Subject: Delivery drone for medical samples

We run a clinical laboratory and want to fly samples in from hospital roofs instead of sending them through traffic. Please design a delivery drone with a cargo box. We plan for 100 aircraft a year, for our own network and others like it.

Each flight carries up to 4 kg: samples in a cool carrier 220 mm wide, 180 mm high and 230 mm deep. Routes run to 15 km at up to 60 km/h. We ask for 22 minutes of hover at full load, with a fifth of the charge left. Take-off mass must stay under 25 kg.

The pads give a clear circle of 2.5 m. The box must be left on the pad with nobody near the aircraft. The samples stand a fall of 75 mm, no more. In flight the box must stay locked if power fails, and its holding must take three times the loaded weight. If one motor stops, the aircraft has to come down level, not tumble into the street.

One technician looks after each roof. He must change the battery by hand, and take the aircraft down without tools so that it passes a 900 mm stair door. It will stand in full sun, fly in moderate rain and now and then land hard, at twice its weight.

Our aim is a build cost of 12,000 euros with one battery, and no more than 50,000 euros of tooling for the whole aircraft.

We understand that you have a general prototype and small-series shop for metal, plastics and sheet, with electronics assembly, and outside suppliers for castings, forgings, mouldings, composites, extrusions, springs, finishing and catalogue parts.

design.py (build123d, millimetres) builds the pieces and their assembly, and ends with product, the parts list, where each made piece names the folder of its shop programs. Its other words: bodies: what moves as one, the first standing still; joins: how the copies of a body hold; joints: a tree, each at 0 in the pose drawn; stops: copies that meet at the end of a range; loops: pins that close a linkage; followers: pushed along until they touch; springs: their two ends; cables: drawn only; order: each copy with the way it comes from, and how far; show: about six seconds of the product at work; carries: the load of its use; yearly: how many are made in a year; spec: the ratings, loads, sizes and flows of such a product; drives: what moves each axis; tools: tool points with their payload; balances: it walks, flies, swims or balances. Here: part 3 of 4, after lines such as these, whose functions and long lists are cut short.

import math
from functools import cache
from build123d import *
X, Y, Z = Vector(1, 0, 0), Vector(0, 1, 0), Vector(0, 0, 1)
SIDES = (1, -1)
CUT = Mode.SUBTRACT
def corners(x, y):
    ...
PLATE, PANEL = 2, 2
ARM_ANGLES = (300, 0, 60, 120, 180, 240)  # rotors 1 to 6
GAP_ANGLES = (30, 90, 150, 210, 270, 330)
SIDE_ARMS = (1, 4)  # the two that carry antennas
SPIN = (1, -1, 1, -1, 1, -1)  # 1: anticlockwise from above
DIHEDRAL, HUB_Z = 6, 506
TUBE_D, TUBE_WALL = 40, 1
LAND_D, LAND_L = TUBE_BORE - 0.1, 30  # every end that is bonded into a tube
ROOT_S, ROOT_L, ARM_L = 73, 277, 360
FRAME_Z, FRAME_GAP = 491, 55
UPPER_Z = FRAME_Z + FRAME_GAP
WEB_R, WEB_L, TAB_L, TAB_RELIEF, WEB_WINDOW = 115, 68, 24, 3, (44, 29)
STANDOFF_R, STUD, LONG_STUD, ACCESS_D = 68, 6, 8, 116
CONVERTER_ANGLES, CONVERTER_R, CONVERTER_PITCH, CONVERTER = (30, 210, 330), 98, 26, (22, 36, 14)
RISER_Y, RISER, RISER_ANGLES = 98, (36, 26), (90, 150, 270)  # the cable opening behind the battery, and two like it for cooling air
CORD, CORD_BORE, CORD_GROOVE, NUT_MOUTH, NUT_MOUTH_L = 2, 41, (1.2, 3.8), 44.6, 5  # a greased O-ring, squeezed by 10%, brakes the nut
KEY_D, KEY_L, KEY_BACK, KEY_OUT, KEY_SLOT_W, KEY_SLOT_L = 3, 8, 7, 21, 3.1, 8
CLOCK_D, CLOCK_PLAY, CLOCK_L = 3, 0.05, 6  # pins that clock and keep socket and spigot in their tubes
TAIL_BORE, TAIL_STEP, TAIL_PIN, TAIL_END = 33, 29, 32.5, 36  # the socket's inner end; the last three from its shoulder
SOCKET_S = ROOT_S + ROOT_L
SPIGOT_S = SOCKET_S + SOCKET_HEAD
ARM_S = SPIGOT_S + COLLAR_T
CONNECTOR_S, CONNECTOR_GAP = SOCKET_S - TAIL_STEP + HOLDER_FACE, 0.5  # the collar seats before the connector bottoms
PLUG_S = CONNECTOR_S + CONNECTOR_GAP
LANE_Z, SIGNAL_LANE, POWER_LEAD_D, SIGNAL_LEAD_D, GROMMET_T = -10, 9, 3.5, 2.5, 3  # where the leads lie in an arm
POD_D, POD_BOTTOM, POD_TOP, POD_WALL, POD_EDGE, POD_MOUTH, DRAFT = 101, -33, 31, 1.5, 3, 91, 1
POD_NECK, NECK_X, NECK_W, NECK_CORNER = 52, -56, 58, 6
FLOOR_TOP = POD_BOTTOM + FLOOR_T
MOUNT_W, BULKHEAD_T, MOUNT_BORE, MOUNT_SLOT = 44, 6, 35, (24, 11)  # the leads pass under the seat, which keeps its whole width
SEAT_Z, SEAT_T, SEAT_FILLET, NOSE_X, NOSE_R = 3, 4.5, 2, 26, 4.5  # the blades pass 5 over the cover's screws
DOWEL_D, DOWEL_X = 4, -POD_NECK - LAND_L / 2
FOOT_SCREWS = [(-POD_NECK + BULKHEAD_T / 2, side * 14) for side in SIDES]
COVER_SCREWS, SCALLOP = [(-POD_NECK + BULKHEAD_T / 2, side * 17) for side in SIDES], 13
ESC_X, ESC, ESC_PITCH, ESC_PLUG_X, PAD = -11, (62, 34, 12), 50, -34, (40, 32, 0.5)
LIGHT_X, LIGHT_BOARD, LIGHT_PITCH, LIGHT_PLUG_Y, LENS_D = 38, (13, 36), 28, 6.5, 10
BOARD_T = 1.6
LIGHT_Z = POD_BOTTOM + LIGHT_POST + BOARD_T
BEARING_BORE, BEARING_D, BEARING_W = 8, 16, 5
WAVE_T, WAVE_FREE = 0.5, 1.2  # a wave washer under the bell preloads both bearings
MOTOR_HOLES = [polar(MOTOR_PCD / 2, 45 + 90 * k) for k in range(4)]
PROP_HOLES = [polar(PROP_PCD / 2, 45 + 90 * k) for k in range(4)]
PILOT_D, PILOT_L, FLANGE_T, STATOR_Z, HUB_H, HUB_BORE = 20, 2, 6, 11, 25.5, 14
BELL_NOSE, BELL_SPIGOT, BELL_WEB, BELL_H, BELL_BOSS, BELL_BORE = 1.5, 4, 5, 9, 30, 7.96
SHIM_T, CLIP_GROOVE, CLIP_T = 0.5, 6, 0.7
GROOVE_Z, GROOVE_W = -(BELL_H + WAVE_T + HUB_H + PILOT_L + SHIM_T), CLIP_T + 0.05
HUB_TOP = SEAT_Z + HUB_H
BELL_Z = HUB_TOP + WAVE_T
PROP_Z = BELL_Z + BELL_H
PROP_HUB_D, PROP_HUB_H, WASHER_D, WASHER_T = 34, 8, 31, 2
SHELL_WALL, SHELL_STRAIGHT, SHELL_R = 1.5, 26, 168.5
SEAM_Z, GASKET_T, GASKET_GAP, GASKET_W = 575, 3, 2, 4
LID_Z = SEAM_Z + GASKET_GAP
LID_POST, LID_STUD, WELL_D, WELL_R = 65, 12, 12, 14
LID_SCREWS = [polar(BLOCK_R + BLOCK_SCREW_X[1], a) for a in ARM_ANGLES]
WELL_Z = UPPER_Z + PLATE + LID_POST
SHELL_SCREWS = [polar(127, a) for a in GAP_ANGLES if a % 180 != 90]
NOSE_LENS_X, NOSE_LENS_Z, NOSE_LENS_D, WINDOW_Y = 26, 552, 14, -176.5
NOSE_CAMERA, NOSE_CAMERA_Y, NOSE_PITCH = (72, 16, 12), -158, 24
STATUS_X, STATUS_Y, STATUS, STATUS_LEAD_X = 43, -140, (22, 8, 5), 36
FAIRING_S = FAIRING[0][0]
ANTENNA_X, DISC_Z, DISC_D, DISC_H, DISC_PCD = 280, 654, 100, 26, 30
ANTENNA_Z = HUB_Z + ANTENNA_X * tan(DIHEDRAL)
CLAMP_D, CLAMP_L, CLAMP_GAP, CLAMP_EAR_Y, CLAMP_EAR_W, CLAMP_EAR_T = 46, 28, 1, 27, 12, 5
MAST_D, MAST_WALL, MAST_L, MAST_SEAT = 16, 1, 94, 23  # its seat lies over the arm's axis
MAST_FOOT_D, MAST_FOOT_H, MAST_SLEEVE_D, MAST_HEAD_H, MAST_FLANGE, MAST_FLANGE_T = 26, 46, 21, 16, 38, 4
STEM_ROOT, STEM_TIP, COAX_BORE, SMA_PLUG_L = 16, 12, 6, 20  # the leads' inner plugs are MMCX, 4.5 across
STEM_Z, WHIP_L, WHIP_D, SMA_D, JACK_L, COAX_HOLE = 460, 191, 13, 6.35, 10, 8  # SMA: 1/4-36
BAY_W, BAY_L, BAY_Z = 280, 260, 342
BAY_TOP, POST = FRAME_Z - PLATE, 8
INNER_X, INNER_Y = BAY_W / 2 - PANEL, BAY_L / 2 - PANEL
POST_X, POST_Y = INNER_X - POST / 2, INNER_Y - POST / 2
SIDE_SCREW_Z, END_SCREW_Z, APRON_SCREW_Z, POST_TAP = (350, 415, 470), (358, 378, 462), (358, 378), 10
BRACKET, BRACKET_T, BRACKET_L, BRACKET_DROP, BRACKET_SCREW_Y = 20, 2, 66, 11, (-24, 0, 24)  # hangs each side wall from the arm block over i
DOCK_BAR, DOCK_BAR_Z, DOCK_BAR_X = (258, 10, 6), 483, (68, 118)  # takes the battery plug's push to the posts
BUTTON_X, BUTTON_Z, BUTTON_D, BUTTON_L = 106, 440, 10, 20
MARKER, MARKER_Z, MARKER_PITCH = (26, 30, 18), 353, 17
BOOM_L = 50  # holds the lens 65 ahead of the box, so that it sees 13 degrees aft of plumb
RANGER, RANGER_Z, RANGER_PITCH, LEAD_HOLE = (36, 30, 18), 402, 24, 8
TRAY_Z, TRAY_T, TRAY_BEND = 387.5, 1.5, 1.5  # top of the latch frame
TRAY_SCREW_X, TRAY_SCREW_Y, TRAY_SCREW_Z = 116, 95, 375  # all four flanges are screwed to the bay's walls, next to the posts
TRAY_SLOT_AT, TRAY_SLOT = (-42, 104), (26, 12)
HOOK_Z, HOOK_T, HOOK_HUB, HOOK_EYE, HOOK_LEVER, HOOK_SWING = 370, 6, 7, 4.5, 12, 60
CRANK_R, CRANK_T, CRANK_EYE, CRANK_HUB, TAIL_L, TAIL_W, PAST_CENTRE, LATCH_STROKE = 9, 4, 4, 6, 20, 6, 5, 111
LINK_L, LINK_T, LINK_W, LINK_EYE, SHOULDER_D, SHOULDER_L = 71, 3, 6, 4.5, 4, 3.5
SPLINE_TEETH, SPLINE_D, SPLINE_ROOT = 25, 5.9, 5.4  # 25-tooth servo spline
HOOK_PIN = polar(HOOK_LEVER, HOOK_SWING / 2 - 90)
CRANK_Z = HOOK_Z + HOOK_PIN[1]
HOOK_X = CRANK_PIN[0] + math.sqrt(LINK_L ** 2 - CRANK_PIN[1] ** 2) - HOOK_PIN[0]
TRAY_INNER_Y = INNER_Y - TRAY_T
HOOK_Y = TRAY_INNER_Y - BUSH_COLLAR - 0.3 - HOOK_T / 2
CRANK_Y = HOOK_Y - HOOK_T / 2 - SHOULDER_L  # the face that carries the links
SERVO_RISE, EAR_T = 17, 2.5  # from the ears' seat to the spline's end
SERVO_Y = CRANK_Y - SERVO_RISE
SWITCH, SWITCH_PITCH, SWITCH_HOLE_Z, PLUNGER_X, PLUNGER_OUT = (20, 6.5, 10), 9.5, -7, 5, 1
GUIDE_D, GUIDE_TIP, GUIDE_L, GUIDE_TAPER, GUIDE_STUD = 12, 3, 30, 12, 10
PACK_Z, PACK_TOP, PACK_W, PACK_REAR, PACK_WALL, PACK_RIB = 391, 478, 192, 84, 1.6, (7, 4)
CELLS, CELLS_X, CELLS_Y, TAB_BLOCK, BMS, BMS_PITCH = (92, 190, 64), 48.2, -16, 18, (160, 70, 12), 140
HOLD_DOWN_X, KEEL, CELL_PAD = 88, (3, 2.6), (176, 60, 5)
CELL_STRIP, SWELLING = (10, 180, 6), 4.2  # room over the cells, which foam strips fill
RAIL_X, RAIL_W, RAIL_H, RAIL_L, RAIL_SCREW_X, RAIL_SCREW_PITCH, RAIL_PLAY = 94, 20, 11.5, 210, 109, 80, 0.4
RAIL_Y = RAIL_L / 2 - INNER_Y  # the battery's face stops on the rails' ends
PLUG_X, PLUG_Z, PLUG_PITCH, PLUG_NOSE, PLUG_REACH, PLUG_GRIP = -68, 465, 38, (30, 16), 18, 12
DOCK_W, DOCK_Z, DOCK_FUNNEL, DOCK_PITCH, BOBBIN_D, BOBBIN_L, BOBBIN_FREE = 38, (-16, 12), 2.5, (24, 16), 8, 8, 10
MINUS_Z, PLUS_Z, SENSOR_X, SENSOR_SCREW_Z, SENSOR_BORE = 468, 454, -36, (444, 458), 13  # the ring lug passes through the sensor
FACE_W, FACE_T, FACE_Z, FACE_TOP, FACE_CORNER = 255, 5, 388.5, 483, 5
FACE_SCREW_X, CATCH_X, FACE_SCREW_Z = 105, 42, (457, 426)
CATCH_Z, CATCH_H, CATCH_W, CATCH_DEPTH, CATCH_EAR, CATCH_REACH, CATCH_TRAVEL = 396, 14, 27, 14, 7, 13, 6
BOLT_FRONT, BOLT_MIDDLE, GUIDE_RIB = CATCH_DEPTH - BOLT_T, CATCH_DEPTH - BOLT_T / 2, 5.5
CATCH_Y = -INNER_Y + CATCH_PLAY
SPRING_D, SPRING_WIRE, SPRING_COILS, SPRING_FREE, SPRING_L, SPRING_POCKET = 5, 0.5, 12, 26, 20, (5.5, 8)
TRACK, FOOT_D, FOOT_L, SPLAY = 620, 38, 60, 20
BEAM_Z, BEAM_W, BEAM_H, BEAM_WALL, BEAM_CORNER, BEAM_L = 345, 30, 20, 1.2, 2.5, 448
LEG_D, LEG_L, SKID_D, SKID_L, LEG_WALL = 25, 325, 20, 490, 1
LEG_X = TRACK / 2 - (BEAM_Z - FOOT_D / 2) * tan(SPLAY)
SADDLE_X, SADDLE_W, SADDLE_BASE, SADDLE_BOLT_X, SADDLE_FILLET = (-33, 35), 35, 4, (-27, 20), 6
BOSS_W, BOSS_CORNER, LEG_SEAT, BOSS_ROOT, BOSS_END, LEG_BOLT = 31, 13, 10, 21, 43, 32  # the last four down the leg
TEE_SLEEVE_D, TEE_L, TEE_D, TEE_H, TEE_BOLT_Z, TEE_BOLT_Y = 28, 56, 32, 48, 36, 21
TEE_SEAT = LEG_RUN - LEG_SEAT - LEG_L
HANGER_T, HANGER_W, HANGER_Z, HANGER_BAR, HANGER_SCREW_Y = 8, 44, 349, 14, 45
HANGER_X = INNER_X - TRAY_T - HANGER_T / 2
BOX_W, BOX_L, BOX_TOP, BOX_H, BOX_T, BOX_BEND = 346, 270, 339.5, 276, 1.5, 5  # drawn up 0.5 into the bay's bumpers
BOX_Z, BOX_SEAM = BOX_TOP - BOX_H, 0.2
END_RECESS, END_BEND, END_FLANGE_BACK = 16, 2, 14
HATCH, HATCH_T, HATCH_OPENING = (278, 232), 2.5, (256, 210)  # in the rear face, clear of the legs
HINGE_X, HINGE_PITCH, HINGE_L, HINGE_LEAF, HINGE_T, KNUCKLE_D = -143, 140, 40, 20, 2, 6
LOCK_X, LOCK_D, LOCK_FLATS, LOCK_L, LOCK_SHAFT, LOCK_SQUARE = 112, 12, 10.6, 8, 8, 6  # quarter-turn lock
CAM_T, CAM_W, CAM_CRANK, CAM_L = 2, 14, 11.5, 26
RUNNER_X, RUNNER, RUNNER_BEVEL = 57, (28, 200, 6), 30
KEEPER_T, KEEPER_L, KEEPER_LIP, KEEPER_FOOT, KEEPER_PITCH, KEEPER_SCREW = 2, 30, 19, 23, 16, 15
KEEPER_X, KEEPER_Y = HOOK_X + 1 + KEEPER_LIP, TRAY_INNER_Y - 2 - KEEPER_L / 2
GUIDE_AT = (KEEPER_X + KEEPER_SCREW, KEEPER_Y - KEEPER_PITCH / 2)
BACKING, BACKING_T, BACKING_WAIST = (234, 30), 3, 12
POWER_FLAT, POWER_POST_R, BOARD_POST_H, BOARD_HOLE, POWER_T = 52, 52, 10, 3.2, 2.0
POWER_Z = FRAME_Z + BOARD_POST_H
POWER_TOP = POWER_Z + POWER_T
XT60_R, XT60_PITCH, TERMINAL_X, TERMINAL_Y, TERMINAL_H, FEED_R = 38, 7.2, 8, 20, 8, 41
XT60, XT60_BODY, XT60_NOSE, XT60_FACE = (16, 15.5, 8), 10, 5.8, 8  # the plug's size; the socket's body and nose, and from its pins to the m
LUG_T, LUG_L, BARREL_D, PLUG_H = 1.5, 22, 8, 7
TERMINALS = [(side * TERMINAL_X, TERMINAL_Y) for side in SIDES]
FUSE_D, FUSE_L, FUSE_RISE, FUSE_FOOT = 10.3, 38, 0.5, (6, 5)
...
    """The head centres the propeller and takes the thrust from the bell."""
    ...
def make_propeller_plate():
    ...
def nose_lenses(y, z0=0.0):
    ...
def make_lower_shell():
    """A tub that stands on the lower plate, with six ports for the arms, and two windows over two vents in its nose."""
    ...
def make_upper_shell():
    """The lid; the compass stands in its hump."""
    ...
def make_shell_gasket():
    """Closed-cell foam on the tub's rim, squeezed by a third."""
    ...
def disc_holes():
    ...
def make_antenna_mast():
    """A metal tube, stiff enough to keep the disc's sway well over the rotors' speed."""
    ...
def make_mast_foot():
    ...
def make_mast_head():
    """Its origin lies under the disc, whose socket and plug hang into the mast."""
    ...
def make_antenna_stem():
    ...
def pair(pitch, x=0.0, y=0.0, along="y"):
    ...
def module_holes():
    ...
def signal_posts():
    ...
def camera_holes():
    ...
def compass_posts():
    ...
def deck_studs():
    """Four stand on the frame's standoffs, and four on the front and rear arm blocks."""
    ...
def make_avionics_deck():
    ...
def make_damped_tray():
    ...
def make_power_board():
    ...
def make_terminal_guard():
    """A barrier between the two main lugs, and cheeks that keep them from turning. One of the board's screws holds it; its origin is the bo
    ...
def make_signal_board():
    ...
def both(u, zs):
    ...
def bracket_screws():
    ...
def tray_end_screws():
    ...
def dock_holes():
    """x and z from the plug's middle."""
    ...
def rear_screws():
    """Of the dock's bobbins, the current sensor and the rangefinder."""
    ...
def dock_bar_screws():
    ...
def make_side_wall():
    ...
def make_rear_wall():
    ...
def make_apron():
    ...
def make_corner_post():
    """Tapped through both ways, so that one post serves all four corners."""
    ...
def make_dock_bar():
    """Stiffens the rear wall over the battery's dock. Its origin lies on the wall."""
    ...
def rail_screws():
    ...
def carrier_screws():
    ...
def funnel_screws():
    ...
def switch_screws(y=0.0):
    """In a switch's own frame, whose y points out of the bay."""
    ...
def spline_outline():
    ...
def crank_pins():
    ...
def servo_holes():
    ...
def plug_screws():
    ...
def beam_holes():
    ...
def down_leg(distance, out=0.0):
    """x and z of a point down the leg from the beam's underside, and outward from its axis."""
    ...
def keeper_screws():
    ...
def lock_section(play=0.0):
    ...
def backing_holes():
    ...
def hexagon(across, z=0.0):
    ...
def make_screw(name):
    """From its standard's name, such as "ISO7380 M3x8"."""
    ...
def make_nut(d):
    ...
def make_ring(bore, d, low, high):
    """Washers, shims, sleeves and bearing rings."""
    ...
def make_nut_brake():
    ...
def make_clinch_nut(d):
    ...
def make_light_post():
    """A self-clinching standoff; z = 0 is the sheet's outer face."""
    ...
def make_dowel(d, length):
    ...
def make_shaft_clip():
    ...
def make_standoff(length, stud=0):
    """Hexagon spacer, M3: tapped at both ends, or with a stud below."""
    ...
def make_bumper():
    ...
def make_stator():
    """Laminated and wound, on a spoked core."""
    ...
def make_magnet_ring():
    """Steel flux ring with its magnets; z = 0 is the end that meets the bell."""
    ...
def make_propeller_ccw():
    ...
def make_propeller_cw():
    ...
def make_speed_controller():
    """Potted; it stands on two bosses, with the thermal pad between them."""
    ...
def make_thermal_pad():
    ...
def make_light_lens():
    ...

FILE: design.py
@cache
def make_servo_output():
    """Along z, with the spline's end at z = CRANK_T."""
    with BuildPart() as part:
        with BuildSketch():
            Polygon(*spline_outline(), align=None)
        extrude(amount=CRANK_T)
        rods([(0, 0, 0)], -Z, SPLINE_D, 8.4)
        rods([(0, 0, CRANK_T)], -Z, 3, 9, CUT)
    return part.part


@cache
def make_switch_body():
    with BuildPart() as part:
        brick(span(SWITCH[0]), span(SWITCH[1]), (-SWITCH[2], 0))
        rods([(side * SWITCH_PITCH / 2, -SWITCH[1], SWITCH_HOLE_Z) for side in SIDES], Y, 2.2, 2 * SWITCH[1], CUT)
        rods([(PLUNGER_X, 0, 0)], -Z, 3.1, 4.5, CUT)
    return part.part


@cache
def make_switch_plunger():
    with BuildPart() as part:
        revolve(half_section([(3, -4), (3, PLUNGER_OUT, 0.5)]), Axis.Z)
    return part.part


# ---------------------------------------------------------------- Bought electrics
@cache
def make_module(size, pitch, along="y", fins=0):
    """A cased module that stands on z = 0, with two M3 holes in its base."""
    with BuildPart() as part:
        with BuildSketch():
            RectangleRounded(*size[:2], 3)
        extrude(amount=size[2])
        chamfer(part.edges().group_by(Axis.Z)[-1], 0.8)
        for k in range(fins):
            brick(span(size[0] * 0.55, size[0] * 0.15), span(2, (k - (fins - 1) / 2) * 5), (size[2] - 5, size[2]), CUT)
        rods(lifted(pair(pitch, along=along), 0), Z, 3, 7, CUT)
    return part.part


@cache
def make_compass():
    """Two screws give it its heading."""
    with BuildPart() as part:
        revolve(half_section([(COMPASS_D, 0), (COMPASS_D, COMPASS_H, 2.5)]), Axis.Z)
        rods(lifted(pair(COMPASS_PITCH, along="x"), 0), Z, 3.2, COMPASS_H, CUT)
    return part.part


@cache
def make_down_sensor(size, pitch, lenses):
    """A cased camera or rangefinder: its back is on y = 0, and it looks down from near its nose."""
    with BuildPart() as part:
        brick(span(size[0]), (-size[1], 0), span(size[2]))
        fillet(part.edges().filter_by(Axis.Y), 3)
        chamfer(part.edges().group_by(Axis.Y)[0], 1.5)
        noses = [(x, 10 - size[1], -size[2] / 2) for x in lenses]
        rods(noses, -Z, 12, 4)
        rods([(x, y, z - 4) for x, y, z in noses], Z, 9, 1, CUT)
        rods([(side * pitch / 2, 0, 0) for side in SIDES], -Y, 3, 7, CUT)
    return part.part


@cache
def make_nose_camera():
    """Two lenses toward -y; it hangs from two holes in its top."""
    width, depth, height = NOSE_CAMERA
    with BuildPart() as part:
        with BuildSketch(at_y(0)):
            RectangleRounded(width, height, 3)
        extrude(amount=depth / 2, both=True)
        rods(nose_lenses(0, NOSE_LENS_Z), -Y, height - 1, 17)
        rods(nose_lenses(-17, NOSE_LENS_Z), Y, height - 4, 1, CUT)
        rods(lifted(pair(NOSE_PITCH, along="x"), height / 2), -Z, 3, 7, CUT)
    return part.part


@cache
def make_arming_button():
    with BuildPart() as part:
        revolve(half_section([(BUTTON_D, -BUTTON_L, 0.5), (BUTTON_D, 0), (15, 0), (15, 2, 0.8), (9, 2), (9, 3.5, 0.5)]), Axis.Z)
    return part.part


@cache
def make_status_light():
    with BuildPart() as part:
        brick(span(STATUS[0]), span(STATUS[1]), (-STATUS[2], 0))
        fillet(part.edges().filter_by(Axis.Y).group_by(Axis.Z)[0], 2)
    return part.part


@cache
def make_satellite_disc():
    with BuildPart() as part:
        with BuildSketch(Plane.XZ):
            with BuildLine():
                Polyline((0, DISC_H), (0, 0), (DISC_D / 2 - 10, 0), (DISC_D / 2, 6), (DISC_D / 2, 10))
                Spline((DISC_D / 2, 10), (DISC_D / 2 - 16, DISC_H - 3), (0, DISC_H), tangents=((-0.3, 1), (-1, 0)))
            make_face()
        revolve(axis=Axis.Z)
        rods(lifted(disc_holes(), 0), Z, 3, 7, CUT)
        rods([(0, 0, 0)], -Z, SMA_D, JACK_L)
    return part.part


@cache
def make_sma_plug():
    """On the end of a coax lead; z = 0 is the disc's underside."""
    with BuildPart() as part:
        extrude(hexagon(8, -4), 8, dir=-Z)
        rods([(0, 0, -SMA_PLUG_L)], Z, 4.5, SMA_PLUG_L - JACK_L)
        rods([(0, 0, 0)], -Z, SMA_D, JACK_L, CUT)
    return part.part


@cache
def make_sma_jack():
    with BuildPart() as part:
        revolve(half_section([(SMA_D, -7, 0.4), (SMA_D, 0), (8, 0), (8, JACK_L, 0.4)]), Axis.Z)
    return part.part


@cache
def make_whip():
    with BuildPart() as part:
        revolve(half_section([(WHIP_D - 4, -WHIP_L, 2), (WHIP_D, -45), (WHIP_D, 0, 1)]), Axis.Z)
        rods([(0, 0, 0)], -Z, SMA_D, 8, CUT)
    return part.part


def xt60_section(x, inset=0.0):
    """The keyed outline of an XT60: two corners are cut."""
    with BuildSketch(at_x(x)) as section:
        with Locations((0, XT60[2] / 2)):
            Rectangle(XT60[1] - 2 * inset, XT60[2] - 2 * inset)
        chamfer(section.vertices().group_by(Axis.X)[0], 2 - inset / 2)
    return section.sketch


@cache
def make_xt60_socket():
    """The live half, with its nose toward +x. The origin is on the mating face, at the lower edge."""
    with BuildPart() as part:
        extrude(xt60_section(0), XT60_BODY, dir=-X)
        extrude(xt60_section(0, 0.98), XT60_NOSE, dir=X)
    return part.part


@cache
def make_xt60_plug():
    with BuildPart() as part:
        extrude(xt60_section(0), XT60[0], dir=X)
        extrude(xt60_section(0, 1), XT60_NOSE + 0.2, dir=X, mode=CUT)
    return part.part


@cache
def make_power_terminal():
    with BuildPart() as part:
        brick(span(TERMINAL_W), span(TERMINAL_W), (0, TERMINAL_H))
        rods([(0, 0, 0)], Z, 5, TERMINAL_H, CUT)
    return part.part


@cache
def make_arm_fuse():
    """A cartridge that lies along y on two solder feet."""
    with BuildPart() as part:
        rods([(0, -FUSE_L / 2, FUSE_RISE + FUSE_D / 2)], Y, FUSE_D, FUSE_L)
        for side in SIDES:
            brick(span(FUSE_FOOT[0]), (side * (FUSE_L / 2 - FUSE_FOOT[1]), side * FUSE_L / 2), (0, FUSE_RISE + FUSE_D / 2))
    return part.part


@cache
def make_ring_lug():
    with BuildPart() as part:
        with BuildSketch():
            SlotCenterPoint((0, 2.5), (0, 0), 11)
            holes([(0, 0)], 5.3)
        extrude(amount=LUG_T)
        rods([(0, 7, BARREL_D / 2)], Y, BARREL_D, LUG_L - 7)
    return part.part


@cache
def make_battery_dock():
    """Blind-mating socket; its back is on y = 0, its funnel toward -y."""
    depth = INNER_Y - BOBBIN_L - PACK_REAR - PLUG_REACH + PLUG_GRIP
    width, height = (size + 0.2 for size in PLUG_NOSE)
    with BuildPart() as part:
        brick(span(DOCK_W), (-depth, 0), DOCK_Z)
        brick(span(width), (-depth, PLUG_GRIP - depth), span(height), CUT)
        chamfer(part.faces().sort_by(Axis.Y)[0].inner_wires()[0].edges(), DOCK_FUNNEL)
        rods([(x, 0, z) for x, z in dock_holes()], -Y, 3, 7, CUT)
    return part.part


@cache
def make_dock_bobbin():
    """As squeezed; it stands on the wall at z = 0, with its stud toward the dock."""
    with BuildPart() as part:
        rods([(0, 0, 0)], Z, BOBBIN_D, BOBBIN_L)
        rods([(0, 0, BOBBIN_L)], Z, 3, STUD)
        rods([(0, 0, 0)], Z, 3, 4.5, CUT)
    return part.part


@cache
def make_battery_plug():
    with BuildPart() as part:
        with BuildSketch(at_y(0)):
            RectangleRounded(PLUG_PITCH + 9, PLUG_NOSE[1] + 2, 3)
            holes(pair(PLUG_PITCH, along="x"), 3.2)
        extrude(amount=-EAR_T)
        brick(span(PLUG_NOSE[0]), (0, PLUG_REACH), span(PLUG_NOSE[1]))
        chamfer(part.edges().group_by(Axis.Y)[-1], 1)
    return part.part


@cache
def make_current_sensor():
    """A Hall ring round the plus lead; its back is on y = 0, level with the lead."""
    with BuildPart() as part:
        brick(span(12), (RISER_Y - INNER_Y - 9.5, 0), (-15, 9.5))
        rods([(-6, RISER_Y - INNER_Y, 0)], X, SENSOR_BORE, 12, CUT)
        rods([(0, 0, z - PLUS_Z) for z in SENSOR_SCREW_Z], -Y, 3, 7, CUT)
    return part.part


@cache
def make_cell_stack():
    """Six pouch cells with a terminal block on top."""
    width, length, height = CELLS
    with BuildPart() as part:
        brick(span(width - 3), span(length - 3), (0, height))
        for k in range(6):
            brick(span(width), span(length), (k * height / 6, (k + 1) * height / 6 - (k < 5)))
        brick(span(60), (-length / 2, TAB_BLOCK - length / 2), (height, height + 11))
    return part.part


@cache
def make_battery_manager():
    with BuildPart() as part:
        brick(span(BMS[0]), span(BMS[1]), (0, BMS[2]))
        chamfer(part.edges().filter_by(Axis.Z), 3)
        rods(lifted(pair(BMS_PITCH, along="x"), BMS[2]), -Z, 3, 7, CUT)
    return part.part


# ---------------------------------------------------------------- Bought fittings
@cache
def make_foot():
    """Foam cap over a skid's end, which stops at z = 0."""
    out = 5
    with BuildPart() as part:
        revolve(half_section([(FOOT_D, out - FOOT_L), (FOOT_D, out)]), Axis.Z)
        fillet(part.edges().filter_by(GeomType.CIRCLE), 5)
        rods([(0, 0, 0)], -Z, SKID_D + 0.1, FOOT_L, CUT)
        rods([(0, 0, out)], -Z, 16, 1.5, CUT)
    return part.part


@cache
def make_beam_plug():
    with BuildPart() as part:
        with BuildSketch(Plane.YZ):
            RectangleRounded(BEAM_W, BEAM_H, BEAM_CORNER)
        extrude(amount=2)
        with BuildSketch(Plane.YZ):
            RectangleRounded(BEAM_W - 2 * BEAM_WALL + 0.08, BEAM_H - 2 * BEAM_WALL + 0.08, BEAM_CORNER - BEAM_WALL)
            Rectangle(BEAM_W - 6, BEAM_H - 6, mode=CUT)
        extrude(amount=-8)
    return part.part


@cache
def make_tray_grommet():
    """Lines the latch frame's cable slot; z = 0 is the frame's top."""
    length, width = TRAY_SLOT
    with BuildPart() as part:
        for lip, z in ((4, 0), (0, -TRAY_T), (4, -2 * TRAY_T)):
            with BuildSketch(at_z(z)):
                SlotOverall(length + lip, width + lip)
                SlotOverall(length - 4, width - 4, mode=CUT)
            extrude(amount=TRAY_T)
    return part.part


def hinge_half(side, thickness, knuckles):
    """A leaf that runs from the hinge's axis, z, toward one side, with its face on y = 0."""
    with BuildPart() as part:
        brick((0, side * HINGE_LEAF), (-thickness, 0), span(HINGE_L))
        rods([(0, 0, -HINGE_L / 2)], Z, KNUCKLE_D + 0.6, HINGE_L, CUT)
        for low, high in knuckles:
            rods([(0, 0, low)], Z, KNUCKLE_D, high - low)
            brick((0, side * KNUCKLE_D), (-thickness, 0), (low, high))
    return part.part


@cache
def make_hinge_leaf():
    """The half on the box, with the pin."""
    with BuildPart() as part:
        add(hinge_half(-1, HINGE_T + HATCH_T, [span(HINGE_L / 4, side * HINGE_L * 3 / 8) for side in SIDES]))
        rods([(0, 0, -HINGE_L / 2)], Z, KNUCKLE_D / 2, HINGE_L)
    return part.part


@cache
def make_hinge_flap():
    """The half on the hatch."""
    with BuildPart() as part:
        add(hinge_half(1, HINGE_T, [span(HINGE_L / 2 - 0.3)]))
        rods([(0, 0, -HINGE_L / 2)], Z, KNUCKLE_D / 2 + 0.1, HINGE_L, CUT)
    return part.part

@cache
def make_lock_body():
    """z = 0 is the hatch's inner face."""
    with BuildPart() as part:
        revolve(half_section([(LOCK_D + 8, HATCH_T), (LOCK_D + 8, HATCH_T + 2.5, 1)]), Axis.Z)
        extrude(at_z(-LOCK_L) * lock_section(), LOCK_L + HATCH_T, dir=Z)
        rods([(0, 0, -LOCK_L)], Z, LOCK_SHAFT + 0.1, 2 * LOCK_L, CUT)
    return part.part


@cache
def make_lock_knob():
    """A wing on a shaft, whose square end takes the cam."""
    top = HATCH_T + 2.5
    with BuildPart() as part:
        revolve(half_section([(LOCK_SHAFT, -LOCK_L), (LOCK_SHAFT, top), (LOCK_D + 3, top), (LOCK_D + 3, top + 4, 1)]), Axis.Z)
        with BuildSketch(at_z(top)):
            SlotOverall(30, 5)
        extrude(amount=13)
        with BuildSketch(at_z(-LOCK_L)):
            RectangleRounded(LOCK_SQUARE, LOCK_SQUARE, 1)
        extrude(amount=-CAM_T)
        rods([(0, 0, -LOCK_L - CAM_T)], Z, 4, 9, CUT)
    return part.part


@cache
def make_lock_cam():
    """Cranked, so that its tongue bears on the inside of the box's wall."""
    t, low, high = CAM_T, -LOCK_L - CAM_T, -BOX_T
    with BuildPart() as part:
        outer = [(-CAM_W / 2, low), (CAM_CRANK + t, low), (CAM_CRANK + t, high - t), (CAM_L, high - t)]
        inner = [(-CAM_W / 2, low + t), (CAM_CRANK, low + t), (CAM_CRANK, high), (CAM_L, high)]
        extrude(folded_section(Plane.XZ, outer, inner, t, t / 2), CAM_W / 2, both=True)
        brick(span(LOCK_SQUARE + 0.05), span(LOCK_SQUARE + 0.05), (low, low + t), CUT)
    return part.part


@cache
def make_guide_pin():
    """A taper locating pin; its stud is one of a keeper's screws."""
    with BuildPart() as part:
        revolve(half_section([(4, -GUIDE_STUD, 0.5), (4, 0), (GUIDE_D, 0), (GUIDE_D, GUIDE_L - GUIDE_TAPER), (GUIDE_TIP, GUIDE_L)]), Axis.Z)
        for side in SIDES:
            brick(span(GUIDE_D), (side * 5, side * GUIDE_D), (1, 6), CUT)
    return part.part


@cache
def make_damper():
    """A thin, vented bellows between two tapped ends."""
    end, r = 4.5, DAMPER_D / 2
    with BuildPart() as part:
        with BuildSketch(Plane.XZ):
            with BuildLine():
                ThreePointArc((r - 3, 0), (r, DAMPER_H / 2), (r - 3, DAMPER_H))
                Polyline((r - 3, DAMPER_H), (0, DAMPER_H), (0, DAMPER_H - end), (3, DAMPER_H - end), (3, DAMPER_H - 1.5), (r - 3, DAMPER_H - 1.5))
                ThreePointArc((r - 3, DAMPER_H - 1.5), (r - DAMPER_WALL, DAMPER_H / 2), (r - 3, 1.5))
                Polyline((r - 3, 1.5), (3, 1.5), (3, end), (0, end), (0, 0), (r - 3, 0))
            make_face()
        revolve(axis=Axis.Z)
        rods([(0, 0, 0)], Z, 3, DAMPER_H, CUT)
        rods([(-r, 0, DAMPER_H / 2)], X, 3, DAMPER_D, CUT)
    return part.part


# ---------------------------------------------------------------- Where each copy stands
def at(points, z, way=Z):
    return [seat((x, y, z), way, X) for x, y in points]


def each(frames, *places):
    """The same places on every arm, pod or side."""
    return [frame * place for frame in frames for place in places]


def along_arm(s):
    """For pieces that are built along z: z runs out along the arm, x upward."""
    return seat((s, 0, 0), X, Z)


def facing_y(points, y, way):
    return [seat((x, y, z), way, X) for x, z in points]


def in_gaps(r, z, angles=GAP_ANGLES):
    return [Rot(0, 0, a) * Pos(r, 0, z) for a in angles]


UPRIGHT = Rot(90, 0, 0)  # a flat piece's y becomes z, and its z points to -y
UPPER_TOP, CELLS_Z = UPPER_Z + PLATE, PACK_Z + PACK_WALL
BEAM_MID, BOX_MID, END_X = BEAM_Z + BEAM_H / 2, BOX_Z + BOX_H / 2, BOX_W / 2 - END_RECESS
BOX_END = seat((END_X, 0, BOX_MID), X, Y)
HATCH_AT = seat((0, BOX_L / 2, BOX_MID), Y, X)
LOCK = HATCH_AT * Pos(LOCK_X, 0, 0)
HINGES = [Pos(HINGE_X, BOX_L / 2 + HATCH_T + HINGE_T, BOX_MID + side * HINGE_PITCH / 2) for side in SIDES]
BACKINGS = at(pair(2 * KEEPER_Y), BOX_TOP - BOX_T - BACKING_T)
BRACKETS = each(HALVES, Pos(INNER_X, 0, BAY_TOP) * Rot(0, 180, 0))
DISCS = each(ANTENNA, Pos(0, 0, DISC_Z - ANTENNA_Z))
HOOK_BARS = [half * Pos(HOOK_X, 0, HOOK_Z) for half in HALVES]
CRANK_PINS = [Vector(x, CRANK_Y, CRANK_Z + z) for x, z in crank_pins()]
HOOK_PINS = [Vector(side * (HOOK_X + HOOK_PIN[0]), CRANK_Y + SHOULDER_L, CRANK_Z) for side in SIDES]
CLAMP = [place * Rot(0, -DIHEDRAL, 0) for place in ANTENNA]
CLAMP_GRIP = CLAMP_GAP / 2 + CLAMP_EAR_T
XT60S = in_gaps(XT60_R + XT60_FACE, POWER_TOP, ARM_ANGLES)
CATCHES = [Pos(side * CATCH_X, CATCH_Y, CATCH_Z) for side in SIDES]
KEEPERS = each(HALVES, *at(pair(2 * KEEPER_Y, KEEPER_X), BOX_TOP))
CELL_STACKS = [Pos(side * CELLS_X, CELLS_Y, CELLS_Z) for side in SIDES]
PLAIN_ARMS = [k for k in range(len(ARM)) if k not in SIDE_ARMS]
BEAM_BOLTS = [[(side * (LEG_X + x), BEAM_MID) for side in SIDES] for x in SADDLE_BOLT_X]
LEG_BOLT_AT = Vector(down_leg(LEG_BOLT)[0], 0, down_leg(LEG_BOLT)[1])


def bolted(frames, centre, way, grip):
    """Places of the heads and of the nuts of cross bolts."""
    return [each(frames, seat(Vector(centre) + way * side * grip / 2, way * side)) for side in SIDES]


LEG_BOLTS = bolted(SADDLE, LEG_BOLT_AT, Y, SADDLE_W)
TEE_BOLTS = bolted(TEE, (0, 0, TEE_BOLT_Z), Y, TEE_D - 2)
SKID_BOLTS = bolted(TEE, (0, TEE_BOLT_Y, 0), X, TEE_SLEEVE_D - 2)

PLACES = {
    # Centre frame
    "Lower plate": [Pos(0, 0, BAY_TOP)],
    "Upper plate": [Pos(0, 0, UPPER_Z)],
    "Arm block": BLOCK,
    "Side web": each(in_gaps(WEB_R - PANEL / 2, FRAME_Z + FRAME_GAP / 2), Plane.YZ.location),
    "Standoff": in_gaps(STANDOFF_R, FRAME_Z),
    "Standoff screw": at(gap_points(STANDOFF_R), BAY_TOP, -Z),
    "Standoff top screw": at(gap_points(STANDOFF_R, [a for a in GAP_ANGLES if a not in DECK_ANGLES]), UPPER_TOP),
    "Lower block screw": at(outermost(0)[1], BAY_TOP, -Z),
    "Upper block screw": at(outermost(1)[1], UPPER_TOP),
    "Roof bracket": BRACKETS,
    "Bracket nut": each(BRACKETS, *(seat((BRACKET_T, y, z), X) for _, y, z in bracket_holes()[1])),
    "Bracket bolt": at(outermost(0)[0], BAY_TOP - BRACKET_T, -Z),
    "Bracket screw": each(HALVES, *(seat((BAY_W / 2, y, z), X) for y, z in bracket_screws())),
    "Lid post": at(LID_SCREWS, UPPER_TOP),
    # Arms
    "Root tube": each([ARM[k] for k in PLAIN_ARMS], along_arm(ROOT_S)),
    "Antenna tube": each([ARM[k] for k in SIDE_ARMS], along_arm(ROOT_S)),
    "Root fairing": each(ARM, Pos(FAIRING_S, 0, 0)),
    "Arm socket": each(KEYED, along_arm(SOCKET_S)),
    "Socket pin": each(ARM, Pos(SOCKET_S - TAIL_PIN, 0, TUBE_D / 2 - CLOCK_L)),
    "Nut brake": each(ARM, along_arm(SOCKET_S + sum(CORD_GROOVE) / 2)),
    "Socket holder": each(ARM, Pos(CONNECTOR_S, 0, 0) * Rot(0, 180, 0)),
    "Joint socket": each(ARM, Pos(CONNECTOR_S, 0, -XT60[2] / 2)),
    "Joint plug": each(ARM, Pos(PLUG_S, 0, -XT60[2] / 2)),
    "Plug holder": each(ARM, Pos(PLUG_S, 0, 0)),
    "Arm spigot": each(KEYED, along_arm(SPIGOT_S)),
    "Spigot dowel": each(ARM, seat((ARM_S + LAND_L / 2, -TUBE_D / 2, 0), Y)),
    "Key pin": each(KEYED, Pos(SPIGOT_S - KEY_BACK, 0, KEY_OUT - KEY_L)),
    "Ring nut": each(ARM, along_arm(ARM_S)),
    "Arm tube": each(ARM, along_arm(ARM_S)),
    # Pods
    "Motor mount": POD,
    "Arm grommet": each(POD, along_arm(BULKHEAD_T - POD_NECK - GROMMET_T)),
    "Mount dowel": each(POD, seat((DOWEL_X, -TUBE_D / 2, 0), Y)),
    "Pod cover": POD,
    "Pod floor": each(POD, Pos(0, 0, POD_BOTTOM)),
    "Pod standoff": each(POD, seat((NOSE_X, 0, SEAT_Z - SEAT_T), -Z, Y)),
    "Floor screw": each(POD, *at(FOOT_SCREWS + [(NOSE_X, 0)], POD_BOTTOM, -Z)),
    "Cover screw": each(POD, *at(COVER_SCREWS, POD_TOP)),
    "Speed controller": each(POD, Pos(ESC_X, 0, FLOOR_TOP)),
    "Thermal pad": each(POD, Pos(ESC_X, 0, FLOOR_TOP)),
    "Controller screw": each(POD, *at(esc_holes(), POD_BOTTOM, -Z)),
    "Light board": each(POD, *at([(LIGHT_X, 0)], LIGHT_Z, -Z)),
    "Light post": each(POD, *at(light_holes(), POD_BOTTOM)),
    "Light screw": each(POD, *at(light_holes(), LIGHT_Z)),
    "Light lens": each(POD, Pos(LIGHT_X, 0, POD_BOTTOM)),
    # Motors and propellers
    "Stator hub": each(POD, Pos(0, 0, SEAT_Z)),
    "Motor screw": each(POD, *at(MOTOR_HOLES, SEAT_Z - SEAT_T, -Z)),
    "Stator": each(POD, Pos(0, 0, SEAT_Z + STATOR_Z)),
    "Bearing outer ring": each(POD, Pos(0, 0, SEAT_Z - PILOT_L), Pos(0, 0, HUB_TOP - BEARING_W)),
    "Bearing inner ring": each(POD, Pos(0, 0, SEAT_Z - PILOT_L), Pos(0, 0, HUB_TOP - BEARING_W)),
    "Wave washer": each(POD, Pos(0, 0, HUB_TOP)),
    "Rotor bell": each(ROTOR, Pos(0, 0, BELL_Z)),
    "Magnet ring": each(ROTOR, Pos(0, 0, BELL_Z + BELL_SPIGOT)),
    "Motor shaft": each(ROTOR, Pos(0, 0, PROP_Z)),
    "Shaft shim": each(POD, Pos(0, 0, PROP_Z + GROOVE_Z)),
    "Shaft clip": each(POD, Pos(0, 0, PROP_Z + GROOVE_Z - CLIP_T)),
    "Propeller CCW": each([rotor for rotor, spin in zip(ROTOR, SPIN) if spin > 0], Pos(0, 0, PROP_Z)),
    "Propeller CW": each([rotor for rotor, spin in zip(ROTOR, SPIN) if spin < 0], Pos(0, 0, PROP_Z)),
    "Propeller plate": each(ROTOR, Pos(0, 0, PROP_Z + PROP_HUB_H)),
    "Propeller screw": each(ROTOR, *at(PROP_HOLES, PROP_Z + PROP_HUB_H + WASHER_T)),
    # Shells
    "Lower shell": [Pos(0, 0, FRAME_Z)],
    "Shell screw": at(SHELL_SCREWS, BAY_TOP, -Z),
    "Shell washer": at(SHELL_SCREWS, FRAME_Z + SHELL_WALL),
    "Shell nut": at(SHELL_SCREWS, FRAME_Z + SHELL_WALL + SHIM_T),
    "Shell gasket": [Pos(0, 0, SEAM_Z)],
    "Upper shell": [Pos(0, 0, LID_Z)],
    "Lid washer": at(LID_SCREWS, WELL_Z + SHELL_WALL),
    "Lid screw": at(LID_SCREWS, WELL_Z + SHELL_WALL + SHIM_T),
    "Nose camera": [Pos(0, NOSE_CAMERA_Y, NOSE_LENS_Z)],
    "Nose camera screw": at(camera_holes(), DECK_TOP),
    "Nose window": [seat(point, -Y) for point in nose_lenses(WINDOW_Y)],
    "Status light": at(pair(2 * STATUS_X, y=STATUS_Y, along="x"), FRAME_Z),
    # Antennas
    "Mast foot": ANTENNA,
    "Antenna mast": each(ANTENNA, Pos(0, 0, MAST_SEAT)),
    "Mast head": DISCS,
    "Antenna stem": ANTENNA,
    "Antenna bolt": each(CLAMP, *at(pair(2 * CLAMP_EAR_Y), -CLAMP_GRIP, -Z)),
    "Antenna nut": each(CLAMP, *at(pair(2 * CLAMP_EAR_Y), CLAMP_GRIP)),
    "Satellite disc": DISCS,
    "Disc plug": DISCS,
    "Disc screw": each(DISCS, *at(disc_holes(), -MAST_FLANGE_T, -Z)),
    "Antenna jack": each(ANTENNA, Pos(0, 0, STEM_Z - ANTENNA_Z)),
    "Whip antenna": each(ANTENNA, Pos(0, 0, STEM_Z - ANTENNA_Z)),
    # Power
    "Power board": [Pos(0, 0, POWER_Z)],
    "Power post": in_gaps(POWER_POST_R, FRAME_Z),
    "Power post screw": at(gap_points(POWER_POST_R), BAY_TOP, -Z),
    "Power board screw": at(gap_points(POWER_POST_R, [a for a in GAP_ANGLES if a != 90]), POWER_TOP),
    "Terminal guard": [Pos(0, 0, POWER_TOP)],
    "Guard screw": at([(0, POWER_POST_R)], POWER_TOP + GUARD_FOOT),
    "Arm power socket": XT60S,
    "Arm power plug": XT60S,
    "Power terminal": at(TERMINALS, POWER_TOP),
    "Arm fuse": at(FUSES, POWER_Z, -Z),
    "Ring lug": at(TERMINALS, POWER_TOP + TERMINAL_H),
    "Terminal screw": at(TERMINALS, POWER_TOP + TERMINAL_H + LUG_T),
    "Converter": in_gaps(CONVERTER_R, FRAME_Z, CONVERTER_ANGLES),
    "Converter screw": at(converter_holes(), BAY_TOP, -Z),
    # Avionics
    "Deck stud": at(deck_studs(), UPPER_TOP),
    "Avionics deck": [Pos(0, 0, DECK_Z)],
    "Deck screw": at(deck_studs(), DECK_TOP),
    "Module screw": at(module_holes() + DAMPERS + signal_posts() + compass_posts(), DECK_Z, -Z),
    "Companion computer": [Pos(0, COMPUTER_Y, DECK_TOP)],
    "Modem": [Pos(RADIO_X, 0, DECK_TOP)],
    "RTK receiver": [Pos(-RADIO_X, 0, DECK_TOP)],
    "Damper": at(DAMPERS, DECK_TOP),
    "Damped tray": [Pos(0, 0, CARRIAGE_Z)],
    "Tray screw": at(DAMPERS, CARRIAGE_Z + PANEL),
    "Flight controller": [Pos(0, 0, CARRIAGE_Z + PANEL)],
    "Autopilot screw": at(pair(PILOT_PITCH), CARRIAGE_Z, -Z),
    "Signal post": at(signal_posts(), DECK_TOP),
    "Signal board": [Pos(0, SIGNAL_Y, SIGNAL_Z)],
    "Signal board screw": at(signal_posts(), SIGNAL_Z + BOARD_T),
    "Compass post": at(compass_posts(), DECK_TOP),
    "Compass": at([COMPASS_AT], DECK_TOP + COMPASS_POST),
    "Compass screw": at(compass_posts(), DECK_TOP + COMPASS_POST + COMPASS_H),
    # Bay
    "Side wall": each(HALVES, seat((INNER_X, 0, BAY_Z), X, Y)),
    "Corner post": each(HALVES, *at(pair(2 * POST_Y, POST_X), BAY_Z)),
    "Bumper": each(HALVES, *at(pair(2 * POST_Y, POST_X), BAY_Z)),
    "Side wall screw": each(HALVES, *(seat((BAY_W / 2, y, z), X) for y, z in both(POST_Y, SIDE_SCREW_Z))),
    "Roof screw": at(corners(POST_X, POST_Y), FRAME_Z),
    "Rear wall": [Pos(0, BAY_L / 2, BAY_Z) * UPRIGHT],
    "Rear wall screw": facing_y(both(POST_X, END_SCREW_Z), BAY_L / 2, Y),
    "Dock bar": [Pos(0, INNER_Y, DOCK_BAR_Z)],
    "Dock bar screw": facing_y(dock_bar_screws(), BAY_L / 2, Y),
    "Apron": [Pos(0, -INNER_Y, BAY_Z) * UPRIGHT],
    "Apron screw": facing_y(both(POST_X, APRON_SCREW_Z), -BAY_L / 2, -Y),
    "Battery dock": [Pos(PLUG_X, INNER_Y - BOBBIN_L, PLUG_Z)],
    "Dock bobbin": facing_y(rear_screws()[0], INNER_Y, -Y),
    "Current sensor": [Pos(SENSOR_X, INNER_Y, PLUS_Z)],
    "Dock screw": facing_y(rear_screws()[0], BAY_L / 2, Y),
    "Sensor screw": facing_y(rear_screws()[1], BAY_L / 2, Y),
    "Arming button": facing_y([(BUTTON_X, BUTTON_Z)], BAY_L / 2, Y),
    "Button nut": facing_y([(BUTTON_X, BUTTON_Z)], INNER_Y, -Y),
    "Rangefinder": [Pos(0, BAY_L / 2, RANGER_Z) * HALVES[1]],
    "Rangefinder screw": facing_y(rear_screws()[2], INNER_Y, -Y),
    "Camera boom": [Pos(0, -BAY_L / 2, MARKER_Z)],
    "Marker camera": [Pos(0, -BAY_L / 2 - BOOM_L, MARKER_Z)],
    "Marker camera screw": facing_y(both(MARKER_PITCH / 2, [MARKER_Z]), -TRAY_INNER_Y, Y),
    "Battery rail": [Pos(side * RAIL_X, RAIL_Y, TRAY_Z) * half for side, half in zip(SIDES, HALVES)],
    "Rail screw": at(rail_screws(), TRAY_Z - TRAY_T, -Z),
    # Latch
    "Latch frame": [Pos(0, 0, TRAY_Z)],
    "Tray grommet": at([TRAY_SLOT_AT], TRAY_Z),
    "Latch frame screw": each(HALVES, *(seat((BAY_W / 2, side * TRAY_SCREW_Y, TRAY_SCREW_Z), X) for side in SIDES))
                         + each(HALVES, *facing_y(tray_end_screws(), BAY_L / 2, Y)),
    "Latch frame nut": each(HALVES, *(seat((INNER_X - TRAY_T, side * TRAY_SCREW_Y, TRAY_SCREW_Z), -X, Y) for side in SIDES))
                       + each(HALVES, *facing_y(tray_end_screws(), TRAY_INNER_Y, -Y)),
    "Guide funnel": each(HALVES, Pos(*GUIDE_AT, TRAY_Z - TRAY_T)),
    "Funnel screw": at(funnel_screws(), TRAY_Z),
    "Bush": [seat((sx * HOOK_X, sy * TRAY_INNER_Y, HOOK_Z), -Y * sy) for sy in SIDES for sx in SIDES],
    "Hook bar": each(HOOK_BARS, UPRIGHT),
    "Hook": each(HOOK_BARS, *(Pos(0, side * HOOK_Y, 0) * UPRIGHT for side in SIDES)),
    "Hook pin": each(HOOK_BARS, *(seat((-HOOK_HUB, side * HOOK_Y, 0), X) for side in SIDES)),
    "Servo carrier": [Pos(0, SERVO_Y, CRANK_Z)],
    "Carrier screw": at(carrier_screws(), TRAY_Z),
    "Servo case": [Pos(0, SERVO_Y, CRANK_Z)],
    "Servo screw": facing_y([(x, CRANK_Z + z) for x, z in servo_holes()], SERVO_Y + EAR_T, Y),
    "Servo output": [Pos(0, CRANK_Y - CRANK_T, CRANK_Z) * Rot(-90, 0, 0)],
    "Crank": [Pos(0, CRANK_Y, CRANK_Z) * UPRIGHT],
    "Crank washer": facing_y([(0, CRANK_Z)], CRANK_Y, Y),
    "Crank screw": facing_y([(0, CRANK_Z)], CRANK_Y + SHIM_T, Y),
    "Link": [seat(a + Y * SHOULDER_L / 2, Y, b - a - Y * SHOULDER_L) for a, b in zip(CRANK_PINS, HOOK_PINS)],
    "Crank pin": [seat(pin, Y) for pin in CRANK_PINS],
    "Hook link pin": [seat(pin, -Y) for pin in HOOK_PINS],
    "Switch body": SWITCHES,
    "Switch plunger": each(SWITCHES, Pos(PLUNGER_X, 0, 0)),
    "Switch screw": each(SWITCHES, *(seat(point, Y) for point in switch_screws(SWITCH[1] / 2 + TRAY_T + PANEL))),
    "Switch nut": each(SWITCHES, *(seat(point, -Y) for point in switch_screws(-SWITCH[1] / 2))),
    # Battery
    "Battery case": [Pos(0, -INNER_Y, PACK_Z)],
    "Battery face": [Pos(0, -INNER_Y, PACK_Z)],
    "Bright face screw": facing_y(both(FACE_SCREW_X, FACE_SCREW_Z[:1]) + both(CATCH_X, FACE_SCREW_Z[:1]), -INNER_Y - FACE_T, -Y),
    "Black face screw": facing_y(both(FACE_SCREW_X, FACE_SCREW_Z[1:]) + both(CATCH_X, FACE_SCREW_Z[1:]), -INNER_Y - FACE_T, -Y),
    "Catch housing": [Pos(side * CATCH_X, -INNER_Y, PACK_Z) for side in SIDES],
    "Catch": CATCHES,
    "Catch spring": each(CATCHES, Pos(0, BOLT_MIDDLE, CATCH_H - SPRING_POCKET[1])),
    "Cell stack": CELL_STACKS,
    "Cell pad": [Pos(0, PACK_REAR - PACK_WALL, CELLS_Z + CELL_PAD[1] / 2) * UPRIGHT],
    "Cell strip": at(pair(2 * HOLD_DOWN_X, y=CELLS_Y, along="x"), CELLS_Z + CELLS[2] + SWELLING, -Z),
    "Battery manager": [Pos(0, CELLS_Y, PACK_TOP - PACK_WALL - BMS[2])],
    "Manager screw": at(pair(BMS_PITCH, y=CELLS_Y, along="x"), PACK_TOP),
    "Battery plug": [Pos(PLUG_X, PACK_REAR, PLUG_Z)],
    "Plug screw": facing_y(plug_screws(), PACK_REAR + EAR_T, Y),
    # Landing gear
    "Leg beam": [Pos(0, 0, BEAM_MID)],
    "Beam plug": each(HALVES, Pos(BEAM_L / 2, 0, BEAM_MID)),
    "Beam sleeve": facing_y([(x, BEAM_MID) for x in beam_holes()], -BEAM_W / 2, Y),
    "Beam hanger": each(HALVES, seat((HANGER_X, 0, BEAM_MID), X, Y)),
    "Hanger screw": each(HALVES, *(seat((BAY_W / 2, side * HANGER_SCREW_Y, TRAY_SCREW_Z), X) for side in SIDES)),
    "Hanger bolt": facing_y(both(HANGER_X, [BEAM_MID]), -HANGER_W / 2, -Y),
    "Bright beam bolt": facing_y(BEAM_BOLTS[0], -SADDLE_W / 2, -Y),
    "Black beam bolt": facing_y(BEAM_BOLTS[1], -SADDLE_W / 2, -Y),
    "Beam nut": facing_y(both(HANGER_X, [BEAM_MID]), HANGER_W / 2, Y) + facing_y(sum(BEAM_BOLTS, []), SADDLE_W / 2, Y),
    "Leg socket": SADDLE,
    "Leg": each(TEE, Pos(0, 0, TEE_SEAT)),
    "Skid tee": TEE,
    "Skid": each(TEE, Rot(-90, 0, 0)),
    "Foot": each(TEE, *(seat((0, side * SKID_L / 2, 0), Y * side) for side in SIDES)),
    "Leg bolt": LEG_BOLTS[0], "Leg nut": LEG_BOLTS[1],
    "Tee bolt": TEE_BOLTS[0], "Tee nut": TEE_BOLTS[1],
    "Skid bolt": SKID_BOLTS[0], "Skid nut": SKID_BOLTS[1],
    # Cargo box
    "Box sleeve": [Pos(0, 0, BOX_MID)],
    "Box end": each(HALVES, BOX_END),
    "Hatch": [HATCH_AT],
    "Hinge leaf": HINGES,
    "Hinge flap": HINGES,
    "Lock body": [LOCK],
    "Lock nut": [LOCK * Rot(180, 0, 0)],
    "Lock knob": [LOCK],
    "Lock cam": [LOCK],
    "Cam screw": each([LOCK], *at([(0, 0)], -LOCK_L - CAM_T, -Z)),
    "Box liner": [Pos(0, 0, BOX_Z + BOX_T)],
    "Runner": at(pair(2 * RUNNER_X, along="x"), BOX_Z - RUNNER[2] / 2),
    "Keeper": KEEPERS,
    "Backing bar": BACKINGS,
    "Keeper nut": each(BACKINGS, *at(backing_holes(), 0, -Z)),
    "Keeper screw": each(HALVES, *at([(x, y) for x, y in keeper_screws() if x > 0 and not math.isclose(y, GUIDE_AT[1])], BOX_TOP + KEEPER_T)),
    "Guide pin": each(HALVES, Pos(*GUIDE_AT, BOX_TOP + KEEPER_T)),
}

# Machine screws and studs that have no locking nut carry a nylon patch.
SCREWS = {
    "Standoff screw": "ISO7380 M3x8", "Standoff top screw": "ISO7380 M3x8", "Lower block screw": "ISO7380 M3x8", "Upper block screw": "ISO7380 M3x8",
    "Bracket bolt": "ISO4762 M3x12", "Bracket screw": "ISO7380 M3x8", "Floor screw": "ISO7380 M3x8", "Cover screw": "ISO7380 M3x8",
    "Controller screw": "ISO7380 M3x6", "Light screw": "ISO7380 M3x6", "Motor screw": "ISO4762 M4x10", "Propeller screw": "ISO7380 M3x16",
    "Shell screw": "ISO7380 M3x10", "Lid screw": "ISO7380 M3x8", "Nose camera screw": "ISO7380 M3x8", "Antenna bolt": "ISO4762 M3x16",
    "Disc screw": "ISO7380 M3x10", "Power post screw": "ISO7380 M3x6", "Power board screw": "ISO7380 M3x6", "Terminal screw": "ISO7380 M5x8",
    "Converter screw": "ISO7380 M3x8", "Deck screw": "ISO7380 M3x8", "Module screw": "ISO7380 M3x6", "Tray screw": "ISO7380 M3x6",
    "Autopilot screw": "ISO7380 M3x6", "Signal board screw": "ISO7380 M3x6", "Side wall screw": "ISO7380 M3x10", "Roof screw": "ISO7380 M4x10",
    "Rear wall screw": "ISO7380 M3x10", "Apron screw": "ISO7380 M3x10", "Dock screw": "ISO7380 M3x6", "Rangefinder screw": "ISO7380 M3x8",
    "Marker camera screw": "ISO4762 M3x60", "Rail screw": "TAPPING 2.9x9.5", "Latch frame screw": "ISO7380 M3x10", "Carrier screw": "TAPPING 2.9x9.5",
    "Servo screw": "TAPPING 2.9x9.5", "Crank screw": "ISO7380 M3x8", "Switch screw": "ISO4762 M2x12", "Bright face screw": "TAPPING 3.5x13",
    "Black face screw": "TAPPING 3.5x13", "Plug screw": "TAPPING 2.9x9.5", "Hanger screw": "ISO7380 M4x12", "Hanger bolt": "ISO4762 M4x50",
    "Bright beam bolt": "ISO4762 M4x45", "Black beam bolt": "ISO4762 M4x45", "Leg bolt": "ISO4762 M3x40", "Tee bolt": "ISO4762 M3x35",
    "Skid bolt": "ISO4762 M3x35", "Keeper screw": "ISO7380 M4x10", "Manager screw": "ISO7380 M3x6", "Dock bar screw": "ISO7380 M3x10",
    "Guard screw": "ISO7380 M3x8", "Compass screw": "ISO7380 M3x16", "Sensor screw": "ISO7380 M3x8", "Funnel screw": "TAPPING 2.9x9.5", "Cam screw": "ISO7380 M4x8",
}


def placed(name, piece):
    return [place * piece for place in PLACES[name]]


def screws(name):
    return placed(name, make_screw(SCREWS[name]))


if __name__ == "__main__":
    assembly = Compound(children=[
        *placed("Lower plate", make_lower_plate()),  # Lower plate
        *placed("Upper plate", make_upper_plate()),  # Upper plate
        *placed("Arm block", make_arm_block()),  # Arm block
        *placed("Side web", make_side_web()),  # Side web
        *placed("Standoff", make_standoff(FRAME_GAP)),  # Standoff
        *screws("Standoff screw"),  # Standoff screw
        *screws("Standoff top screw"),  # Standoff top screw
        *screws("Lower block screw"),  # Lower block screw
        *screws("Upper block screw"),  # Upper block screw
        *placed("Roof bracket", make_roof_bracket()),  # Roof bracket
        *placed("Bracket nut", make_clinch_nut(3)),  # Bracket nut
        *screws("Bracket bolt"),  # Bracket bolt
        *screws("Bracket screw"),  # Bracket screw
        *placed("Lid post", make_standoff(LID_POST, LID_STUD)),  # Lid post
        *placed("Root tube", make_root_tube()),  # Root tube
        *placed("Antenna tube", make_antenna_tube()),  # Antenna tube
        *placed("Root fairing", make_root_fairing()),  # Root fairing
        *placed("Arm socket", make_arm_socket()),  # Arm socket
        *placed("Socket pin", make_dowel(CLOCK_D, CLOCK_L)),  # Socket pin
        *placed("Nut brake", make_nut_brake()),  # Nut brake
        *placed("Socket holder", make_socket_holder()),  # Socket holder
        *placed("Joint socket", make_xt60_socket()),  # Joint socket
        *placed("Joint plug", make_xt60_plug()),  # Joint plug

        *placed("Plug holder", make_plug_holder()),  # Plug holder
        *placed("Arm spigot", make_arm_spigot()),  # Arm spigot
        *placed("Spigot dowel", make_dowel(CLOCK_D, TUBE_D)),  # Spigot dowel
        *placed("Key pin", make_dowel(KEY_D, KEY_L)),  # Key pin
        *placed("Ring nut", make_ring_nut()),  # Ring nut
        *placed("Arm tube", make_arm_tube()),  # Arm tube
        *placed("Motor mount", make_motor_mount()),  # Motor mount
        *placed("Arm grommet", make_arm_grommet()),  # Arm grommet
        *placed("Mount dowel", make_dowel(DOWEL_D, TUBE_D)),  # Mount dowel
        *placed("Pod cover", make_pod_cover()),  # Pod cover
        *placed("Pod floor", make_pod_floor()),  # Pod floor
        *placed("Pod standoff", make_standoff(SEAT_Z - SEAT_T - FLOOR_TOP, STUD)),  # Pod standoff
        *screws("Floor screw"),  # Floor screw
        *screws("Cover screw"),  # Cover screw
        *placed("Speed controller", make_speed_controller()),  # Speed controller
        *placed("Thermal pad", make_thermal_pad()),  # Thermal pad
        *screws("Controller screw"),  # Controller screw
        *placed("Light board", make_light_board()),  # Light board
        *placed("Light post", make_light_post()),  # Light post
        *screws("Light screw"),  # Light screw
        *placed("Light lens", make_light_lens()),  # Light lens
        *placed("Stator hub", make_stator_hub()),  # Stator hub
        *screws("Motor screw"),  # Motor screw
        *placed("Stator", make_stator()),  # Stator
        *placed("Bearing outer ring", make_ring(11, BEARING_D, 0, BEARING_W)),  # Bearing outer ring
        *placed("Bearing inner ring", make_ring(BEARING_BORE, 10.6, 0, BEARING_W)),  # Bearing inner ring
        *placed("Wave washer", make_ring(BEARING_BORE + 0.1, 10.5, 0, WAVE_T)),  # Wave washer
        *placed("Rotor bell", make_rotor_bell()),  # Rotor bell
        *placed("Magnet ring", make_magnet_ring()),  # Magnet ring
        *placed("Motor shaft", make_motor_shaft()),  # Motor shaft
        *placed("Shaft shim", make_ring(BEARING_BORE + 0.1, 10.5, 0, SHIM_T)),  # Shaft shim
        *placed("Shaft clip", make_shaft_clip()),  # Shaft clip
        *placed("Propeller CCW", make_propeller_ccw()),  # Propeller CCW
        *placed("Propeller CW", make_propeller_cw()),  # Propeller CW
        *placed("Propeller plate", make_propeller_plate()),  # Propeller plate
        *screws("Propeller screw"),  # Propeller screw
        *placed("Lower shell", make_lower_shell()),  # Lower shell
        *screws("Shell screw"),  # Shell screw
        *placed("Shell washer", make_ring(3.2, 7, 0, SHIM_T)),  # Shell washer
        *placed("Shell nut", make_nut(3)),  # Shell nut
        *placed("Shell gasket", make_shell_gasket()),  # Shell gasket
        *placed("Upper shell", make_upper_shell()),  # Upper shell
        *placed("Lid washer", make_ring(3.2, 7, 0, SHIM_T)),  # Lid washer
        *screws("Lid screw"),  # Lid screw
        *placed("Nose camera", make_nose_camera()),  # Nose camera
        *screws("Nose camera screw"),  # Nose camera screw
        *placed("Nose window", make_dowel(NOSE_LENS_D, 1.5)),  # Nose window
        *placed("Status light", make_status_light()),  # Status light
        *placed("Mast foot", make_mast_foot()),  # Mast foot
        *placed("Antenna mast", make_antenna_mast()),  # Antenna mast
        *placed("Mast head", make_mast_head()),  # Mast head
        *placed("Antenna stem", make_antenna_stem()),  # Antenna stem
        *screws("Antenna bolt"),  # Antenna bolt
        *placed("Antenna nut", make_nut(3)),  # Antenna nut
        *placed("Satellite disc", make_satellite_disc()),  # Satellite disc
        *placed("Disc plug", make_sma_plug()),  # Disc plug
        *screws("Disc screw"),  # Disc screw
        *placed("Antenna jack", make_sma_jack()),  # Antenna jack
        *placed("Whip antenna", make_whip()),  # Whip antenna
        *placed("Power board", make_power_board()),  # Power board
        *placed("Power post", make_standoff(BOARD_POST_H)),  # Power post
        *screws("Power post screw"),  # Power post screw
        *screws("Power board screw"),  # Power board screw
        *placed("Terminal guard", make_terminal_guard()),  # Terminal guard
        *screws("Guard screw"),  # Guard screw
        *placed("Arm power socket", make_xt60_socket()),  # Arm power socket
        *placed("Arm power plug", make_xt60_plug()),  # Arm power plug
        *placed("Power terminal", make_power_terminal()),  # Power terminal
        *placed("Arm fuse", make_arm_fuse()),  # Arm fuse
        *placed("Ring lug", make_ring_lug()),  # Ring lug
        *screws("Terminal screw"),  # Terminal screw
        *placed("Converter", make_module(CONVERTER, CONVERTER_PITCH)),  # Converter
        *screws("Converter screw"),  # Converter screw
        *placed("Deck stud", make_standoff(DECK_RISE, LONG_STUD)),  # Deck stud
        *placed("Avionics deck", make_avionics_deck()),  # Avionics deck
        *screws("Deck screw"),  # Deck screw
        *screws("Module screw"),  # Module screw
        *placed("Companion computer", make_module(COMPUTER, COMPUTER_PITCH, "x", fins=9)),  # Companion computer
        *placed("Modem", make_module(RADIO, RADIO_PITCH)),  # Modem
        *placed("RTK receiver", make_module(RADIO, RADIO_PITCH)),  # RTK receiver
        *placed("Damper", make_damper()),  # Damper
        *placed("Damped tray", make_damped_tray()),  # Damped tray
        *screws("Tray screw"),  # Tray screw
        *placed("Flight controller", make_module(PILOT_BOX, PILOT_PITCH)),  # Flight controller
        *screws("Autopilot screw"),  # Autopilot screw
        *placed("Signal post", make_standoff(BOARD_POST_H)),  # Signal post
        *placed("Signal board", make_signal_board()),  # Signal board
        *screws("Signal board screw"),  # Signal board screw
        *placed("Compass post", make_standoff(COMPASS_POST)),  # Compass post
        *placed("Compass", make_compass()),  # Compass
        *screws("Compass screw"),  # Compass screw
        *placed("Side wall", make_side_wall()),  # Side wall
        *placed("Corner post", make_corner_post()),  # Corner post
        *placed("Bumper", make_bumper()),  # Bumper
        *screws("Side wall screw"),  # Side wall screw
        *screws("Roof screw"),  # Roof screw
        *placed("Rear wall", make_rear_wall()),  # Rear wall
        *screws("Rear wall screw"),  # Rear wall screw
        *placed("Dock bar", make_dock_bar()),  # Dock bar
        *screws("Dock bar screw"),  # Dock bar screw
        *placed("Apron", make_apron()),  # Apron
        *screws("Apron screw"),  # Apron screw
        *placed("Battery dock", make_battery_dock()),  # Battery dock
        *placed("Dock bobbin", make_dock_bobbin()),  # Dock bobbin
        *placed("Current sensor", make_current_sensor()),  # Current sensor
